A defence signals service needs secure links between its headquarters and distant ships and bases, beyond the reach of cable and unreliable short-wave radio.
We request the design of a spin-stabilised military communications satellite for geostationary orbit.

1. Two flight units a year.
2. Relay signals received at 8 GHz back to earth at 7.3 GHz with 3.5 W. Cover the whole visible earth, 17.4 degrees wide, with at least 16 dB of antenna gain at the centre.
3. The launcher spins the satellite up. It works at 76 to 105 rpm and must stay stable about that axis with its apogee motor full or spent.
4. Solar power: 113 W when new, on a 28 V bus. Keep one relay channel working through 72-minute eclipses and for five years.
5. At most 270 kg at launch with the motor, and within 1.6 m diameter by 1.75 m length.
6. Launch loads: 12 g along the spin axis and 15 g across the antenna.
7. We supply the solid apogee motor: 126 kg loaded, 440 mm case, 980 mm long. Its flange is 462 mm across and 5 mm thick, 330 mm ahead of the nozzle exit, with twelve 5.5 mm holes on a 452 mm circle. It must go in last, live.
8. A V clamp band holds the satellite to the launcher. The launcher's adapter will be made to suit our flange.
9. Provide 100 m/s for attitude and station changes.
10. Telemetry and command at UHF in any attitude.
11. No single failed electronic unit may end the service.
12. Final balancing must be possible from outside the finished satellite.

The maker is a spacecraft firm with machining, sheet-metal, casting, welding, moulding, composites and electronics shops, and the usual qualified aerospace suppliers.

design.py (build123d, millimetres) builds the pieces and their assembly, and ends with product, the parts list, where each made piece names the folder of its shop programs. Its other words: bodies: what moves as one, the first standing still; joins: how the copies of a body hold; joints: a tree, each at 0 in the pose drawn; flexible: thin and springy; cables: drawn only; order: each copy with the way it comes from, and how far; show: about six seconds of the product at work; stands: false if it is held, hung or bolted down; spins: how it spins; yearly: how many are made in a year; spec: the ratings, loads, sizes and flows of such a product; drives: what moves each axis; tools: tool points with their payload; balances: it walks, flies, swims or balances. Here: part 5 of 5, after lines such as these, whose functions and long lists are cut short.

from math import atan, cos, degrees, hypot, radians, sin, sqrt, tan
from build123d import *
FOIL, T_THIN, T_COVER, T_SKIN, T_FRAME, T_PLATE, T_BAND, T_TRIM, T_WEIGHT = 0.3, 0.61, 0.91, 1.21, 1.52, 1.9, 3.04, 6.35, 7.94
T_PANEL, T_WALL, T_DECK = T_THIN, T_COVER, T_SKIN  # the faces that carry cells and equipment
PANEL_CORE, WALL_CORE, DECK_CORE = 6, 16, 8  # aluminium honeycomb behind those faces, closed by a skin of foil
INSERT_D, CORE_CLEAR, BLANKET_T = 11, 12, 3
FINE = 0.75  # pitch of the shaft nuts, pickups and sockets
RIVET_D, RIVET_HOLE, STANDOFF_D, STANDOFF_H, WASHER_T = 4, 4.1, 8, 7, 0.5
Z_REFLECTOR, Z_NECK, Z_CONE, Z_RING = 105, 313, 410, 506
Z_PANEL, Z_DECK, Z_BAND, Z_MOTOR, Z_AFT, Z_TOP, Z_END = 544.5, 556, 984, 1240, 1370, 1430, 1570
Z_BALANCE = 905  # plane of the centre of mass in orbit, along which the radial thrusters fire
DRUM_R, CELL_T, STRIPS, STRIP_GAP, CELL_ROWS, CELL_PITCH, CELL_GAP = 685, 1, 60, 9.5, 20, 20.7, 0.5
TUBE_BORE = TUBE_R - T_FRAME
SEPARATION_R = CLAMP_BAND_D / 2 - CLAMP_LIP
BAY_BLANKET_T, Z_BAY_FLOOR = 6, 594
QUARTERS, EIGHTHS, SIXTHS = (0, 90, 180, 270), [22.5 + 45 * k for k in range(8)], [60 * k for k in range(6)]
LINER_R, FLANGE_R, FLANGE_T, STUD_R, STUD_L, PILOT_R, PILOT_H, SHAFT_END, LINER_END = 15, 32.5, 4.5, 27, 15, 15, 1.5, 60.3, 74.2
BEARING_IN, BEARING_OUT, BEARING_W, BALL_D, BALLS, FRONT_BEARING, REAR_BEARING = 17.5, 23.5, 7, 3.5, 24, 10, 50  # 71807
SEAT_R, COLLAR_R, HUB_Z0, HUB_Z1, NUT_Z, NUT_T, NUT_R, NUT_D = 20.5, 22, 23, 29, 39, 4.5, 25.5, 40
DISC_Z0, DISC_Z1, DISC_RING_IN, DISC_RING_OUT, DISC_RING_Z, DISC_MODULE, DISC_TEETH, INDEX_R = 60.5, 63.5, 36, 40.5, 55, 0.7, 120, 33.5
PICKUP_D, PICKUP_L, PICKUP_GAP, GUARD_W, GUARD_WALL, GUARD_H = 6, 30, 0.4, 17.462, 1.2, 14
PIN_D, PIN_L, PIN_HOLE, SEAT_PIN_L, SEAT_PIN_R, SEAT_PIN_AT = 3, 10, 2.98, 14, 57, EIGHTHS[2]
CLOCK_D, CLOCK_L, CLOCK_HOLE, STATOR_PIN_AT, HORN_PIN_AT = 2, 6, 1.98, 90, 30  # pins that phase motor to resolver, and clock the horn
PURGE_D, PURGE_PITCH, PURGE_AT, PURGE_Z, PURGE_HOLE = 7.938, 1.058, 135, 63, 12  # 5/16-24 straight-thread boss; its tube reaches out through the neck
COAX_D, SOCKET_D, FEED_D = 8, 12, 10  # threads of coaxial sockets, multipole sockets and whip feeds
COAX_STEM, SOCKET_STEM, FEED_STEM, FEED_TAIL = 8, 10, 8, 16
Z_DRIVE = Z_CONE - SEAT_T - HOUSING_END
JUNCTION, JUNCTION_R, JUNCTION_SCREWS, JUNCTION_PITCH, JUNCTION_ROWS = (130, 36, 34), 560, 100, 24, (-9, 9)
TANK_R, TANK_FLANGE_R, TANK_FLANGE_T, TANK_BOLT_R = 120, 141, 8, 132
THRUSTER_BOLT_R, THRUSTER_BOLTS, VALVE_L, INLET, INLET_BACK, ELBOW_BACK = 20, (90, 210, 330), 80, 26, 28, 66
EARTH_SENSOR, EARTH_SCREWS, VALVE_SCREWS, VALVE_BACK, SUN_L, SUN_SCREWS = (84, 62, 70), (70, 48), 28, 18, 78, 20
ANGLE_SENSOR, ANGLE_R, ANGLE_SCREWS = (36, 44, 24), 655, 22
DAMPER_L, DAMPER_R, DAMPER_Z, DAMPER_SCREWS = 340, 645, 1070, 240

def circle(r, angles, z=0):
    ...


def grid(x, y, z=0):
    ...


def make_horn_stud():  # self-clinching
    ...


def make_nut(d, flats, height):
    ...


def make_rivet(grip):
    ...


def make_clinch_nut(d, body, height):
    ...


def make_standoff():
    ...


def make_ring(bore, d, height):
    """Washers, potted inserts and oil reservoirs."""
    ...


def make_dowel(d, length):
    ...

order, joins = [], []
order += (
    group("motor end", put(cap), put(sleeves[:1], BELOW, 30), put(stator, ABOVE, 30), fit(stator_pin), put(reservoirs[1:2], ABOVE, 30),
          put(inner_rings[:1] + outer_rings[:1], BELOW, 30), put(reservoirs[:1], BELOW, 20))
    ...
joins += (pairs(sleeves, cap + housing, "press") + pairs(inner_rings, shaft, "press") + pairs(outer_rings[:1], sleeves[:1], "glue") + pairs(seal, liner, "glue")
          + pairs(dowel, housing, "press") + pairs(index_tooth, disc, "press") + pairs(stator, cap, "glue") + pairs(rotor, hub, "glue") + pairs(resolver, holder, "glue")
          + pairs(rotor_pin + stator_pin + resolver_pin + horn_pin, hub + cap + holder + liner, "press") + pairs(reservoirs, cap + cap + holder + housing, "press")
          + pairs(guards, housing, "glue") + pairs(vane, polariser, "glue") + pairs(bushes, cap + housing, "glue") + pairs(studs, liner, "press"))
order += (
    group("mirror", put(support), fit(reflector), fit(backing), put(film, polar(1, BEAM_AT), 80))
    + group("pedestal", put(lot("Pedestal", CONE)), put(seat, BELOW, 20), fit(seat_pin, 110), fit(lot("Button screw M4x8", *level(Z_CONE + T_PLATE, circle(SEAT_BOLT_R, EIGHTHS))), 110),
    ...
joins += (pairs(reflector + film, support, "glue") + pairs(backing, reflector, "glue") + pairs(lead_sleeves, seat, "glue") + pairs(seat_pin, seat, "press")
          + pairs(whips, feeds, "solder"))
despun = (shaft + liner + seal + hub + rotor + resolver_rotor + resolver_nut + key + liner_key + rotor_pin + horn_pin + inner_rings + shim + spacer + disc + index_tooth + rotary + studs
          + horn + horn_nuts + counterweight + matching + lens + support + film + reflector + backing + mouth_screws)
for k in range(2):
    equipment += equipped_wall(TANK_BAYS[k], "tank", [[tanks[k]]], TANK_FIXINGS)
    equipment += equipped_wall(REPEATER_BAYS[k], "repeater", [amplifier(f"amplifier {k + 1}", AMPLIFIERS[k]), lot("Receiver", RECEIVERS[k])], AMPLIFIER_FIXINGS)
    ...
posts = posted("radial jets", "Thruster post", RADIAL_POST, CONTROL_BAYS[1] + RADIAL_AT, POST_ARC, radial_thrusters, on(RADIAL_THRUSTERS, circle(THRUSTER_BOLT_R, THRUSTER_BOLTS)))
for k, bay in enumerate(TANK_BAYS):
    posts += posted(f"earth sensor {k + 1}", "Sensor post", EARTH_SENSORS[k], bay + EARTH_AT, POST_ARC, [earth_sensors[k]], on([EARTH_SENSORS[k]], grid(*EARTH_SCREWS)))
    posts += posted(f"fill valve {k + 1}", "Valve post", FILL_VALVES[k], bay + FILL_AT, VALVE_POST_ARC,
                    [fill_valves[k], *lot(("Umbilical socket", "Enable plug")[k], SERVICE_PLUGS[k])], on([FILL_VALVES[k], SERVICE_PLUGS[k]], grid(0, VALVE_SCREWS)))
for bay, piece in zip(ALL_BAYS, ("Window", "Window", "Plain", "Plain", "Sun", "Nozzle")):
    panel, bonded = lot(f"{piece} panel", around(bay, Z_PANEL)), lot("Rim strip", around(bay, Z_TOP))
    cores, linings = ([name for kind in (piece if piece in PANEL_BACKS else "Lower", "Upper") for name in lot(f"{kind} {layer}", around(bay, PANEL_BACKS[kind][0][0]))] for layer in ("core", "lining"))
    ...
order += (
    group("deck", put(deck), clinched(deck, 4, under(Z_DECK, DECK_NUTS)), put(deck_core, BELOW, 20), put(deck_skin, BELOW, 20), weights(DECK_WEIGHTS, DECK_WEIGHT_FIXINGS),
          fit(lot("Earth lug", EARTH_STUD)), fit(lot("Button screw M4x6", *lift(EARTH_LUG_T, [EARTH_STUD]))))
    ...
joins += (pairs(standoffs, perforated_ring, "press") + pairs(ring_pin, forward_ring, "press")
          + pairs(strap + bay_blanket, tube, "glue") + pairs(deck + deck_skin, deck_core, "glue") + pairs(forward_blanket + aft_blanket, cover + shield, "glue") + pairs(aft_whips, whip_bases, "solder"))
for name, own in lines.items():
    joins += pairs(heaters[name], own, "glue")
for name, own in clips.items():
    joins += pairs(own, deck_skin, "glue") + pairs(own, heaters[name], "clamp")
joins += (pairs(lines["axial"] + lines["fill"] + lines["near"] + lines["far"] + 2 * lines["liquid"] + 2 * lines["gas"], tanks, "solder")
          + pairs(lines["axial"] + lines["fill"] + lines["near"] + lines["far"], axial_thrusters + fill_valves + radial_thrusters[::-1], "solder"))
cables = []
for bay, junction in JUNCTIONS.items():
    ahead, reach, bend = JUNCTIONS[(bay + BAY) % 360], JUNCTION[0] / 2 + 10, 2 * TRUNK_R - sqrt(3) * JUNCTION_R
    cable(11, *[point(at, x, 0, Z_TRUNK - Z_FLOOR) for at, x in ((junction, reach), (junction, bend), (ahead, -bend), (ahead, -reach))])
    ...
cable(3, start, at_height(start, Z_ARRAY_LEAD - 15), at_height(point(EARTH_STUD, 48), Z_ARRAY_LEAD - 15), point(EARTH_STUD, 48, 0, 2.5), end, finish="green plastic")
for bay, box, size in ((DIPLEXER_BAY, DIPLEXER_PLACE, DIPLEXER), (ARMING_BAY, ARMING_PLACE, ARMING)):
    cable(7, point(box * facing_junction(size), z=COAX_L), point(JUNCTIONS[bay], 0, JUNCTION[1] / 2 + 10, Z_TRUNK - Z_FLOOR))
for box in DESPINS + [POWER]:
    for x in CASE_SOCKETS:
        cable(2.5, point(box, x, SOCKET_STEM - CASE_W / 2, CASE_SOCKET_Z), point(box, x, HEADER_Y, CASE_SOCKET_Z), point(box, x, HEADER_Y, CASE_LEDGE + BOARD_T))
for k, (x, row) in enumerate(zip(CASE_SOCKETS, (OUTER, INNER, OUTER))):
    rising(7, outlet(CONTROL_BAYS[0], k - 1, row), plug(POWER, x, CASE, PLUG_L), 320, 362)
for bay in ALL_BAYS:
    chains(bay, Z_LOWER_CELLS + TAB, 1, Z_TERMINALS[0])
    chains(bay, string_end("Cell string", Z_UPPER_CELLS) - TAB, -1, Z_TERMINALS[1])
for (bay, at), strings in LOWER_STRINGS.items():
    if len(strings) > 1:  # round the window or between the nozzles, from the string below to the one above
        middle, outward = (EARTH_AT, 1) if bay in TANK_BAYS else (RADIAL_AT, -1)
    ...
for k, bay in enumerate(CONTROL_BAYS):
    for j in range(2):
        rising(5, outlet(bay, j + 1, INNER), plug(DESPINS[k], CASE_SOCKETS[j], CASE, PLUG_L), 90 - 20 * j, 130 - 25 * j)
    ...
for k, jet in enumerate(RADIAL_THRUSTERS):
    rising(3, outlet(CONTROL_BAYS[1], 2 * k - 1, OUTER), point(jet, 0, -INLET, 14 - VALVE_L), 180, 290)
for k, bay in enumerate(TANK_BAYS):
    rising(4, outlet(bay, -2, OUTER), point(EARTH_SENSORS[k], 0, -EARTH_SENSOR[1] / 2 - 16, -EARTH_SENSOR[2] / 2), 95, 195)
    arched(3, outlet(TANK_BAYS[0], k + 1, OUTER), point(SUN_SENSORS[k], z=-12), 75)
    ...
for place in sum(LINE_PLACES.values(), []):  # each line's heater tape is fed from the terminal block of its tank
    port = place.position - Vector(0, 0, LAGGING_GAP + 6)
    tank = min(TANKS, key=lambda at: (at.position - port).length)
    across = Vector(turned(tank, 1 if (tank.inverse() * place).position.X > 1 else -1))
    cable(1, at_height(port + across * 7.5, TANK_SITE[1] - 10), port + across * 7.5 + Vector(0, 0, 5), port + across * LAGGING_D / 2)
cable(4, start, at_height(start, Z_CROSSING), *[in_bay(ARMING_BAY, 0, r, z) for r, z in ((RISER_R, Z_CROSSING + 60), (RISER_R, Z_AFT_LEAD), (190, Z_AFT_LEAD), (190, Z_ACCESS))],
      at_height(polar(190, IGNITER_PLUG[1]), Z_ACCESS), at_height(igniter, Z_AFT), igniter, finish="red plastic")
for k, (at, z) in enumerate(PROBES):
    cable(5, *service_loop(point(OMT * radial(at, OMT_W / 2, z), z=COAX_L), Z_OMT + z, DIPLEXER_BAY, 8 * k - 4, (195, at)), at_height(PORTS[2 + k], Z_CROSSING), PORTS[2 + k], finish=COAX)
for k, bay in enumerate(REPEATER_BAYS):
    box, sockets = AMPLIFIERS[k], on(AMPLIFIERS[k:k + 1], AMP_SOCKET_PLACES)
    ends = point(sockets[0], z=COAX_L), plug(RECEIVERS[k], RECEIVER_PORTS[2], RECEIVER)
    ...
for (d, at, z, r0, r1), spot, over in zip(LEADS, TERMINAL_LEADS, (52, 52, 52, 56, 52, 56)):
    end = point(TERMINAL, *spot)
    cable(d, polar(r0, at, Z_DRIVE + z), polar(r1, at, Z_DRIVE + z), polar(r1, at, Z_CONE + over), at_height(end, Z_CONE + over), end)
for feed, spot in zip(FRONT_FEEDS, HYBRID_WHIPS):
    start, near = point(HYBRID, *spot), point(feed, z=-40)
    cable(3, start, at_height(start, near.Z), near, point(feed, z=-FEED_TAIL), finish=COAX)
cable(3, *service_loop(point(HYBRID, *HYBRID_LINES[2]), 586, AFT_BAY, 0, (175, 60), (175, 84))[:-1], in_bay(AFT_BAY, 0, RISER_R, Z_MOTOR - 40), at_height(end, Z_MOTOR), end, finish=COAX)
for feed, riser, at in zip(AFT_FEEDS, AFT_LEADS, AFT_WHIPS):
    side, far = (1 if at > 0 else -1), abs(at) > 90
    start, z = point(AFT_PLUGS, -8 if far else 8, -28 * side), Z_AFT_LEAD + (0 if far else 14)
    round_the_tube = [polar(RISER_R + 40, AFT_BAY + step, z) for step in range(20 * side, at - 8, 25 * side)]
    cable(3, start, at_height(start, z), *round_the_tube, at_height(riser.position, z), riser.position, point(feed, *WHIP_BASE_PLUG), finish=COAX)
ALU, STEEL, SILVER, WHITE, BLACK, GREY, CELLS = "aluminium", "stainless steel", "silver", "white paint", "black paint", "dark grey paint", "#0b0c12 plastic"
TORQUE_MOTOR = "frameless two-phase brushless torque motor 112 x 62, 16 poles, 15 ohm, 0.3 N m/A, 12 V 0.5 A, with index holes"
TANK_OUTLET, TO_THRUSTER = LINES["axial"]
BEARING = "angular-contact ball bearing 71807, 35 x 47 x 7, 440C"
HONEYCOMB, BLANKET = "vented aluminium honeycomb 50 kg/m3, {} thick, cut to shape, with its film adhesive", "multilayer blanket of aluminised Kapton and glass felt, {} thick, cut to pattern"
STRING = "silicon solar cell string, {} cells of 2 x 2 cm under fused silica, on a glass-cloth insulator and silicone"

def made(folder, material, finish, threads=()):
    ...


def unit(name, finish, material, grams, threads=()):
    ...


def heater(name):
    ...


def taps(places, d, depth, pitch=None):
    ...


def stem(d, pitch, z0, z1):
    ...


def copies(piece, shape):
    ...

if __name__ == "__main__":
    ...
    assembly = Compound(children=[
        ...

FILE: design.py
        *copies("Washer M3", make_ring(3.2, 7, WASHER_T)),  # Washer M3
        *copies("Horn stud", make_horn_stud()),  # Horn stud
        *copies("Horn nut", make_nut(3, 5.5, 2.4)),  # Horn nut
        *copies("Pickup nut", make_nut(PICKUP_D, 10, 3)),  # Pickup nut
        *copies("Coaxial socket nut", make_nut(COAX_D, 13, 4)),  # Coaxial socket nut
        *copies("Feed nut", make_nut(FEED_D, 16, 5)),  # Feed nut
        *copies("Socket nut", make_nut(SOCKET_D, 18, 6)),  # Socket nut
        *copies("Frame rivet", make_rivet(2 * T_FRAME)),  # Frame rivet
        *copies("Deck rivet", make_rivet(T_DECK + T_FRAME)),  # Deck rivet
        *copies("Cover rivet", make_rivet(T_COVER + T_FRAME)),  # Cover rivet
        *copies("Wall rivet", make_rivet(T_DECK + T_WALL)),  # Wall rivet
        *copies("Post rivet", make_rivet(T_FRAME + 2 * T_WALL)),  # Post rivet
        *copies("Ring rivet", make_rivet(SEPARATION_R - TUBE_BORE)),  # Ring rivet
        *copies("Clinch nut M3", make_clinch_nut(3, 6.3, 1.5)),  # Clinch nut M3
        *copies("Clinch nut M4", make_clinch_nut(4, 7.9, 2)),  # Clinch nut M4
        *copies("Standoff", make_standoff()),  # Standoff
        *copies("Dowel", make_dowel(PIN_D, PIN_L)),  # Dowel
        *copies("Long dowel", make_dowel(PIN_D, SEAT_PIN_L)),  # Long dowel
        *copies("Clocking pin", make_dowel(CLOCK_D, CLOCK_L)),  # Clocking pin
        *copies("Index tooth", make_dowel(PIN_D, PIN_L)),  # Index tooth
    ])

product = {
    "name": "Skynet 1A military communications satellite",
    "yearly": 2,
    "pieces": {
        "Thrust tube": made("thrust_tube", "aluminium 5052-H32", ALU),
        "Seam strap": made("seam_strap", "aluminium 5052-H32", ALU),
        "Forward ring": made("forward_ring", "aluminium 6061-T6", ALU),
        "Motor ring": made("motor_ring", "aluminium 6061-T6", ALU),
        "Separation ring": made("separation_ring", "aluminium 6061-T6", ALU),
        "Brace": made("brace", "aluminium 5052-H32", ALU),
        "Brace stiffener": made("brace_stiffener", "aluminium 5052-H32", ALU),
        "Deck": made("deck", "aluminium 6061-T6", ALU),
        "Deck skin": made("deck_skin", "aluminium 6061-T6", ALU),
        "Perforated ring": made("perforated_ring", "aluminium 6061-T6", ALU),
        "Heat shield": made("heat_shield", "titanium grade 2", "titanium"),
        "End hoop": made("end_hoop", "aluminium 6063-T6", ALU),
        "Deck hoop": made("deck_hoop", "aluminium 6063-T6", ALU),
        "Middle hoop": made("middle_hoop", "aluminium 6063-T6", ALU),
        "Tank wall": made("tank_wall", "aluminium 5052-H32", BLACK),
        "Repeater wall": made("repeater_wall", "aluminium 5052-H32", BLACK),
        "Control wall": made("control_wall", "aluminium 5052-H32", BLACK),
        "Tank wall skin": made("tank_wall_skin", "aluminium 5052-H32", BLACK),
        "Repeater wall skin": made("repeater_wall_skin", "aluminium 5052-H32", BLACK),
        "Control wall skin": made("control_wall_skin", "aluminium 5052-H32", BLACK),
        "Sensor post": made("sensor_post", "aluminium 5052-H32", ALU),
        "Thruster post": made("thruster_post", "aluminium 5052-H32", ALU),
        "Valve post": made("valve_post", "aluminium 5052-H32", ALU),
        "Balance weight": made("balance_weight", "stainless steel 304", STEEL),
        "Trim weight": made("trim_weight", "stainless steel 304", STEEL),
        "Trim disc": made("trim_disc", "stainless steel 304", STEEL),
        "Liquid balance line": made("liquid_balance_line", "stainless steel 304", STEEL),
        "Gas balance line": made("gas_balance_line", "stainless steel 304", STEEL),
        "Axial feed line": made("axial_feed_line", "stainless steel 304", STEEL),
        "Fill line": made("fill_line", "stainless steel 304", STEEL),
        "Near feed line": made("near_feed_line", "stainless steel 304", STEEL),
        "Far feed line": made("far_feed_line", "stainless steel 304", STEEL),
        "Window panel": made("window_panel", "aluminium 5052-H32", WHITE),
        "Plain panel": made("plain_panel", "aluminium 5052-H32", WHITE),
        "Sun panel": made("sun_panel", "aluminium 5052-H32", WHITE),
        "Nozzle panel": made("nozzle_panel", "aluminium 5052-H32", WHITE),
        "Upper lining": made("upper_lining", "aluminium 5052-H32", BLACK),
        "Lower lining": made("lower_lining", "aluminium 5052-H32", BLACK),
        "Window lining": made("window_lining", "aluminium 5052-H32", BLACK),
        "Nozzle lining": made("nozzle_lining", "aluminium 5052-H32", BLACK),
        "Short band": made("short_band", "aluminium 5052-H32", WHITE),
        "Long band": made("long_band", "aluminium 5052-H32", WHITE),
        "Splice plate": made("splice_plate", "aluminium 5052-H32", ALU),
        "Rim strip": made("rim_strip", "aluminium 5052-H32", WHITE),
        "Window frame": made("window_frame", "aluminium 5052-H32", WHITE),
        "Sun guard": made("sun_guard", "aluminium 5052-H32", BLACK),
        "End cover": made("end_cover", "aluminium 5052-H32", WHITE),
        "Rim bracket": made("rim_bracket", "aluminium 5052-H32", GREY),
        "Pedestal": made("pedestal", "aluminium 5052-H32", WHITE),
        "Drive seat": made("drive_seat", "aluminium 6061-T6", ALU),
        "Neck": made("neck", "aluminium 6061-T6", WHITE),
        "Neck lid": made("neck_lid", "aluminium 5052-H32", WHITE),
        "Whip": made("whip", "brass C260", "nickel"),
        "Motor cap": made("motor_cap", "aluminium 6061-T6", ALU),
        "Drive housing": made("drive_housing", "aluminium 6061-T6", ALU),
        "Bearing sleeve": made("bearing_sleeve", "stainless steel 420", STEEL),
        "Shaft": made("shaft", "titanium grade 2", "titanium", stem(NUT_D, FINE, NUT_Z + 1, NUT_Z + NUT_T + 1)),
        "Waveguide liner": made("waveguide_liner", "aluminium 6061-T6", SILVER, stem(2 * LINER_R, FINE, DISC_Z1, LINER_END)),
        "Seal ring": made("seal_ring", "aluminium 6061-T6", ALU),
        "Rotor hub": made("rotor_hub", "titanium grade 2", "titanium"),
        "Resolver nut": made("resolver_nut", "stainless steel 303", STEEL, taps([Pos()], NUT_D, NUT_T, FINE)),
        "Resolver holder": made("resolver_holder", "aluminium 6061-T6", ALU),
        "Disc spacer": made("disc_spacer", "stainless steel 303", STEEL),
        "Speed disc": made("speed_disc", "stainless steel 420", STEEL),
        "Rotary flange": made("rotary_flange", "aluminium 6061-T6", SILVER, taps([Pos(0, 0, DISC_Z1)], 2 * LINER_R, LINER_END - DISC_Z1, FINE)),
        "Joint cover": made("joint_cover", "aluminium 6061-T6", SILVER),
        "Pickup guard": made("pickup_guard", "aluminium 6061-T6", ALU),
        "Polariser": made("polariser", "aluminium 6061-T6", SILVER),
        "Polariser vane": made("polariser_vane", "PS", "white plastic"),
        "Orthomode transducer": made("orthomode_transducer", "aluminium 6061-T6", SILVER),
        "Horn": made("horn", "aluminium 6061-T6", WHITE),
        "Counterweight": made("counterweight", "stainless steel 304", STEEL),
        "Matching cap": made("matching_cap", "aluminium 6061-T6", BLACK),
        "Lens": made("lens", "PTFE", "white plastic"),
        "Reflector support": made("reflector_support", "phenolic laminate", WHITE),
        "Reflector": made("reflector", "aluminium 6061-T6", BLACK),
        "Reflector backing": made("reflector_backing", "aluminium 6061-T6", WHITE),
        "Controller case": made("controller_case", "aluminium 6061-T6", ALU),
        "Controller lid": made("controller_lid", "aluminium 6061-T6", ALU),
        "Despin board": made("despin_board", "FR4", "green plastic"),
        "Power board": made("power_board", "FR4", "green plastic"),
        "Amplifier case": made("amplifier_case", "aluminium 6061-T6", SILVER),
        "Amplifier lid": made("amplifier_lid", "aluminium 6061-T6", ALU),
        "Preload shim": made("preload_shim", "stainless steel 420", STEEL),
        "Key": unit("parallel key DIN 6885 A 3x3x14", STEEL, "steel", 1),
        "Liner key": unit("parallel key DIN 6885 A 2x2x6", STEEL, "steel", 0.2),
        "Grommet": unit("rubber grommet, 16 bore, for a 24 hole in 1.5 sheet", "black rubber", "silicone", 2),
        "Tube grommet": unit("rubber grommet, 16 bore, for a 24 hole in 2 sheet", "black rubber", "silicone", 2),
        "Wall grommet": unit("rubber grommet, 16 bore, for a 24 hole in a 17 panel", "black rubber", "silicone", 6),
        "Lead grommet": unit("rubber grommet, 6 bore, for a 12 hole in 1.5 sheet", "black rubber", "silicone", 0.6),
        "Lead bush": unit("rubber grommet sleeve 5 x 3.2 x 4", "black rubber", "silicone", 0.2),
        "Long lead bush": unit("rubber grommet sleeve 5 x 3.2 x 14.5", "black rubber", "silicone", 0.3),
        "Lead sleeve": unit("rubber grommet sleeve 12 x 10 x 10", "black rubber", "silicone", 0.6),
        "Line clip": unit("bonded saddle clip for 10 tube, 50 long", ALU, "aluminium", 3),
        "Deck core": unit(HONEYCOMB.format(DECK_CORE), ALU, "aluminium", 740),
        "Tank wall core": unit(HONEYCOMB.format(WALL_CORE), ALU, "aluminium", 295),
        "Repeater wall core": unit(HONEYCOMB.format(WALL_CORE), ALU, "aluminium", 390),
        "Control wall core": unit(HONEYCOMB.format(WALL_CORE), ALU, "aluminium", 390),
        "Upper core": unit(HONEYCOMB.format(PANEL_CORE), ALU, "aluminium", 135),
        "Lower core": unit(HONEYCOMB.format(PANEL_CORE), ALU, "aluminium", 150),
        "Window core": unit(HONEYCOMB.format(PANEL_CORE), ALU, "aluminium", 150),
        "Nozzle core": unit(HONEYCOMB.format(PANEL_CORE), ALU, "aluminium", 150),
        "Insert M4": unit("potted honeycomb insert M4, 11 x 16", ALU, "aluminium", 4, taps([Pos()], 4, WALL_CORE)),
        "Spool M4": unit("potted honeycomb spool, 4.5 bore, 11 x 16", ALU, "aluminium", 4),
        "Spool M5": unit("potted honeycomb spool, 5.5 bore, 11 x 16", ALU, "aluminium", 4),
        "Forward blanket": unit(BLANKET.format(BLANKET_T), "gold", "felt", 440),
        "Aft blanket": unit(BLANKET.format(BLANKET_T), "gold", "felt", 440),
        "Motor bay blanket": unit(BLANKET.format(BAY_BLANKET_T), "gold", "felt", 720),
        "Axial feed line heater": heater("axial"),
        "Fill line heater": heater("fill"),

        "Near feed line heater": heater("near"),
        "Far feed line heater": heater("far"),
        "Liquid balance line heater": heater("liquid"),
        "Gas balance line heater": heater("gas"),
        "Beam window": {**unit("white polyester radome film, 0.25 thick", "white plastic", "PET", 7), "flexible": True},
        "Heat bridge": unit("alumina heat bridge 108 x 18 x 5.5", "white plastic", "ceramic", 41),
        "Earth lug": unit("ring terminal M4", "nickel", "copper", 2),
        "Oil reservoir": unit("cold-pressed sintered nylon oil reservoir 54.2 x 47.5 x 2.5, 25% open pores, filled under vacuum", "#c9a86a plastic", "PA6", 1.5),
        "Bearing inner ring": unit(BEARING, STEEL, "steel", 10),
        "Bearing outer ring": unit(BEARING, STEEL, "steel", 18),
        "Wave spring": unit("wave spring washer 46.6 x 43.8 x 0.95, 5 waves, 1.45 free, 300 N at 1.0", STEEL, "stainless spring steel 301", 1),
        "Motor stator": unit(TORQUE_MOTOR, "copper", "steel", 400),
        "Motor rotor": unit(TORQUE_MOTOR, "blackened steel", "steel", 80),
        "Resolver stator": unit("brushless 8-speed pancake resolver stator 70 x 54, 1 kHz, ratio 0.5, with index hole", "copper", "steel", 110),
        "Resolver rotor": unit("variable-reluctance resolver rotor 53 x 41", "blackened steel", "steel", 48),
        "Magnetic pickup": unit("magnetic pickup M6x0.75", STEEL, "steel", 6, stem(PICKUP_D, FINE, 1.5, PICKUP_L - 7)),
        "Purge plug": unit("purge extension 5/16-24 with capped nipple", STEEL, "steel", 22, stem(PURGE_D, PURGE_PITCH, 0, -6)),
        "Socket": unit("14-way circular socket M12x0.75 with keyed plug, 7.5 A", "#6b6f4a paint", "aluminium", 18, stem(SOCKET_D, FINE, 0, -SOCKET_STEM)),
        "Coaxial socket": unit("50 ohm coaxial bulkhead socket M8x0.75 with plug", "gold", "brass", 14, stem(COAX_D, FINE, 0, -COAX_STEM)),
        "Coaxial probe": unit("50 ohm waveguide probe M8x0.75 with plug", "gold", "brass", 14, stem(COAX_D, FINE, 0, -6)),
        "Whip feed": unit("insulated 50 ohm whip feed-through M10x0.75", STEEL, "brass", 20, stem(FEED_D, FINE, 0, -FEED_STEM)),
        "Whip base": unit("ceramic-insulated 50 ohm whip base with side plug", STEEL, "brass", 28),
        "Cell string": unit(STRING.format(60), CELLS, "silicon", 36),
        "Cell string 15": unit(STRING.format(45), CELLS, "silicon", 27),
        "Cell string 11": unit(STRING.format(33), CELLS, "silicon", 20),
        "Cell string 5": unit(STRING.format(15), CELLS, "silicon", 9),
        "Cell string 2": unit(STRING.format(6), CELLS, "silicon", 4),
        "Valve cell string": unit(STRING.format(58) + ", two gaps in the middle", CELLS, "silicon", 35),
        "Sensor cell string": unit(STRING.format(59) + ", gap at the end", CELLS, "silicon", 35),
        "Array terminal": unit("six-pin array feed-through with blocking diodes and keyed plug, 3 A", "#8a5a2b plastic", "bakelite", 18),
        "Transponder": unit("UHF telemetry and command transponder, 28 V 12 W", ALU, "aluminium", 2200),
        "Receiver": unit("8 GHz double-conversion receiver, 2 and 20 MHz channels, 28 V 8 W", ALU, "aluminium", 2600),
        "Battery": unit("nickel-cadmium battery, 20 cells, 24 V 6 Ah, with 7.5 A fuse", GREY, "steel", 5200),
        "Diplexer": unit("8/7 GHz band filters with redundancy switches, 28 V", "gold", "aluminium", 1500),
        "Arming unit": unit("safe-and-arm device with safing pin and window, 28 V", WHITE, "aluminium", 900),
        "Harness junction": unit("harness junction block with keyed plugs, 7.5 A", "#6b6f4a paint", "aluminium", 170, taps(grid(JUNCTION_SCREWS, 0), 4, 9)),
        "UHF hybrid": unit("four-phase UHF hybrid with SMA plugs, 50 ohm", "gold", "aluminium", 130),
        "Drive terminal": unit("terminal block with keyed plugs and a 12 V changeover relay, 3 A", "#6b6f4a paint", "aluminium", 120),
        "High-voltage supply": unit("potted tube supply, 28 V 16 W in, 1.5 kV out", "#c8a030 plastic", "epoxy", 520),
        "Travelling-wave tube": unit("metal-ceramic travelling-wave tube, 7.3 GHz 3.5 W", STEEL, "steel", 600),
        "Earth sensor": unit("infrared earth sensor 14 to 16 um with sun guard sensor and earth-centre pulse, 12 V", GREY, "aluminium", 600, taps(grid(*EARTH_SCREWS), 3, -8)),
        "Sun sensor": unit("slit sun sensor", "black paint", "aluminium", 110, taps(grid(0, SUN_SCREWS), 3, 8)),
        "Sun-angle sensor": unit("sun-angle sensor", ALU, "aluminium", 90, taps([Pos(0, 8) * at for at in grid(ANGLE_SCREWS, 0)], 3, 8)),
        "Axial thruster": unit("hydrazine thruster 22 N with normally closed valve 28 V and thermostatted 0.7 W heater, rear inlet", STEEL, "steel", 380, taps(circle(THRUSTER_BOLT_R, THRUSTER_BOLTS), 3, -5)),
        "Radial thruster": unit("hydrazine thruster 22 N with normally closed valve 28 V and thermostatted 0.7 W heater, side inlet", STEEL, "steel", 380, taps(circle(THRUSTER_BOLT_R, THRUSTER_BOLTS), 3, -5)),
        "Fill valve": unit("fill and drain valve with 14 mm hexagon and cap", STEEL, "steel", 110, taps(grid(0, VALVE_SCREWS), 3, -6)),
        "Umbilical socket": unit("pull-away umbilical socket, 7 ways, 5 A", ALU, "aluminium", 45, taps(grid(0, VALVE_SCREWS), 3, -6)),
        "Enable plug": unit("battery and ordnance enable plug in its socket, 7 ways, 7.5 A", ALU, "aluminium", 45, taps(grid(0, VALVE_SCREWS), 3, -6)),
        "Tank": unit("titanium tank 7 litres with filter, latch valve, co-extruded titanium-to-304L port stubs and thermostatted 28 V 3 W heater, holding 5 kg of hydrazine",
                     "titanium", "titanium", 6400, taps(circle(TANK_BOLT_R, SIXTHS), 5, TANK_FLANGE_T)),
        "Nutation damper": unit("liquid-filled nutation damper", ALU, "aluminium", 450, taps(grid(0, DAMPER_SCREWS), 4, 8)),
        "Apogee motor": unit("solid apogee motor 440 x 980, loaded, with igniter", "#6e6a66 paint", "titanium", 126000),
        "Button screw M3x5": {"bought": "ISO7380 M3x5"},
        "Button screw M3x6": {"bought": "ISO7380 M3x6"},
        "Button screw M3x8": {"bought": "ISO7380 M3x8"},
        "Button screw M3x12": {"bought": "ISO7380 M3x12"},
        "Button screw M4x6": {"bought": "ISO7380 M4x6"},
        "Button screw M4x8": {"bought": "ISO7380 M4x8"},
        "Button screw M4x12": {"bought": "ISO7380 M4x12"},
        "Button screw M5x8": {"bought": "ISO7380 M5x8"},
        "Button screw M5x12": {"bought": "ISO7380 M5x12"},
        "Cap screw M3x8": {"bought": "ISO4762 M3x8"},
        "Cap screw M3x10": {"bought": "ISO4762 M3x10"},
        "Cap screw M4x10": {"bought": "ISO4762 M4x10"},
        "Cap screw M4x12": {"bought": "ISO4762 M4x12"},
        "Cap screw M4x25": {"bought": "ISO4762 M4x25"},
        "Cap screw M5x14": {"bought": "ISO4762 M5x14"},
        "Cap screw M5x25": {"bought": "ISO4762 M5x25"},
        "Washer M3": {"bought": "ISO7089 M3"},
        "Horn stud": {"bought": "STUD M3x15"},
        "Horn nut": {"bought": "ISO4032 M3"},
        "Pickup nut": {"bought": "ISO4035 M6x0.75"},
        "Coaxial socket nut": {"bought": "ISO4035 M8x0.75"},
        "Feed nut": {"bought": "ISO4035 M10x0.75"},
        "Socket nut": {"bought": "ISO4035 M12x0.75"},
        "Frame rivet": {"bought": "RIVET 4x3.04"},
        "Deck rivet": {"bought": "RIVET 4x2.73"},
        "Cover rivet": {"bought": "RIVET 4x2.43"},
        "Wall rivet": {"bought": "RIVET 4x2.12"},
        "Post rivet": {"bought": "RIVET 4x3.34"},
        "Ring rivet": {"bought": "RIVET 4x5.02"},
        "Clinch nut M3": {"bought": "CLINCH M3"},
        "Clinch nut M4": {"bought": "CLINCH M4"},
        "Standoff": unit("titanium standoff M3, 8 x 7, with a knurled shank of 4.4", "titanium", "titanium", 1.4, taps([Pos()], 3, STANDOFF_H)),
        "Dowel": {"bought": "ISO2338 3x10"},
        "Long dowel": {"bought": "ISO2338 3x14"},
        "Clocking pin": {"bought": "ISO2338 2x6"},
        "Index tooth": {"bought": "ISO2338 3x10"},
    },
    "bodies": {"drum": ["Thrust tube-1"], "antenna": despun},
    "joins": joins,  # every screw and nut is also locked with a thread compound
    "joints": [{"name": "despin", "type": "hinge", "on": "drum", "moves": "antenna", "at": [0, 0, Z_DRIVE + (FRONT_BEARING + REAR_BEARING + BEARING_W) / 2], "axis": [0, 0, 1]}],
    # Direct drive: 0.3 N m per ampere, 0.5 A at most; 105 rpm is 630 degrees a second
    "drives": [{"joint": "despin", "by": ["Motor stator-1", "Motor rotor-1"], "rated": 0.08, "peak": 0.15, "speed": 630, "brake": False}],
    "tools": [{"on": "Reflector-1", "at": [0, 0, Z_REFLECTOR], "payload_kg": 0}],  # it carries only its beam
    "spins": {"axis": [0, 0, 1], "at": [0, 0, Z_BALANCE]},
    "balances": True,  # it flies, held steady by its spin; on the ground it stands on its clamp-band flange or hangs from three hoist rings
    "stands": False,
    # Rails. Array: 7,100 cells in 30 chains, 3 wide and 80 long, 113 W, 4 A, plus and minus from each panel's terminals through the harness ring to the power board.
    # The frame carries no current: the return is strapped to it at the earth lug, and each panel is bonded through its terminals.
    # Batteries: 24 V 6 Ah each, fused and diode-coupled, charged at 0.3 A. Their leads and the arming unit's supply pass through the enable plug;
    # until it is in, the satellite is dead, or runs from the umbilical.
    # Bus: 24 V in eclipse, 31 V on the shunt, 4 A, from the power board, with a fuse each for two transponders, two despin controllers, two repeaters, valves and heaters.
    # 12 V 3 A for motor and logic: the converter on each despin board.
    # Motor, 2 phases of 15 ohm and 0.5 A: the despin board's two bridges. Resolver: its 1 kHz clock and demodulators. Pickups: its comparators,
    # poled so that they switch as the tooth passes their middle. These six leads meet at the drive terminal, whose changeover relay gives motor and resolver to whichever
    # controller is on; the pickups go straight to their own. Controller 1 steers by the pickup at 0 and the earth sensor at 36 degrees, controller 2 by those at 180 and 216.
    # Their speed pickups are at 90 and 315. There is no brake.
    # Earth sensors: the despin boards' sensor sockets, through the ring. Sun and sun-angle sensors: the transponders' telemetry inputs, through the ring.
    # Thruster and latch valves, 28 V 0.3 A, and the arming unit: the transponders' command outputs, through the ring. The igniter has a shielded line of its own.
    # Stop: commands from either transponder drop the power board's four relays, one for each despin controller and each repeater; a bus under 22 V does the same.
    "cables": cables,
    "order": order,
    "show": [{"move": {"spin": -360}, "seconds": 2}, {"move": {"despin": 180}, "seconds": 1}, {"move": {"spin": -1440, "despin": 1260}, "seconds": 4, "steady": True}],
    "spec": {"size": [2 * DRUM_R, 2 * DRUM_R, Z_END], "grams": 243000, "volts": 28, "watts": 113,  # launch mass, with the apogee motor loaded
             "loads": [{"on": "Apogee motor-1", "newtons": 15000, "way": [0, 0, 1]}, {"on": "Horn-1", "newtons": 300, "way": [1, 0, 0]}],  # at launch: 12 g along the axis, 15 g across the antenna
             "flows": [{"of": "hydrazine", "bar": 20, "bore": 4, "in": list(TANK_OUTLET - Vector(0, 0, 2)), "out": list(TANK_OUTLET + TO_THRUSTER[-1] - Vector(0, 0, 2))}]},
}
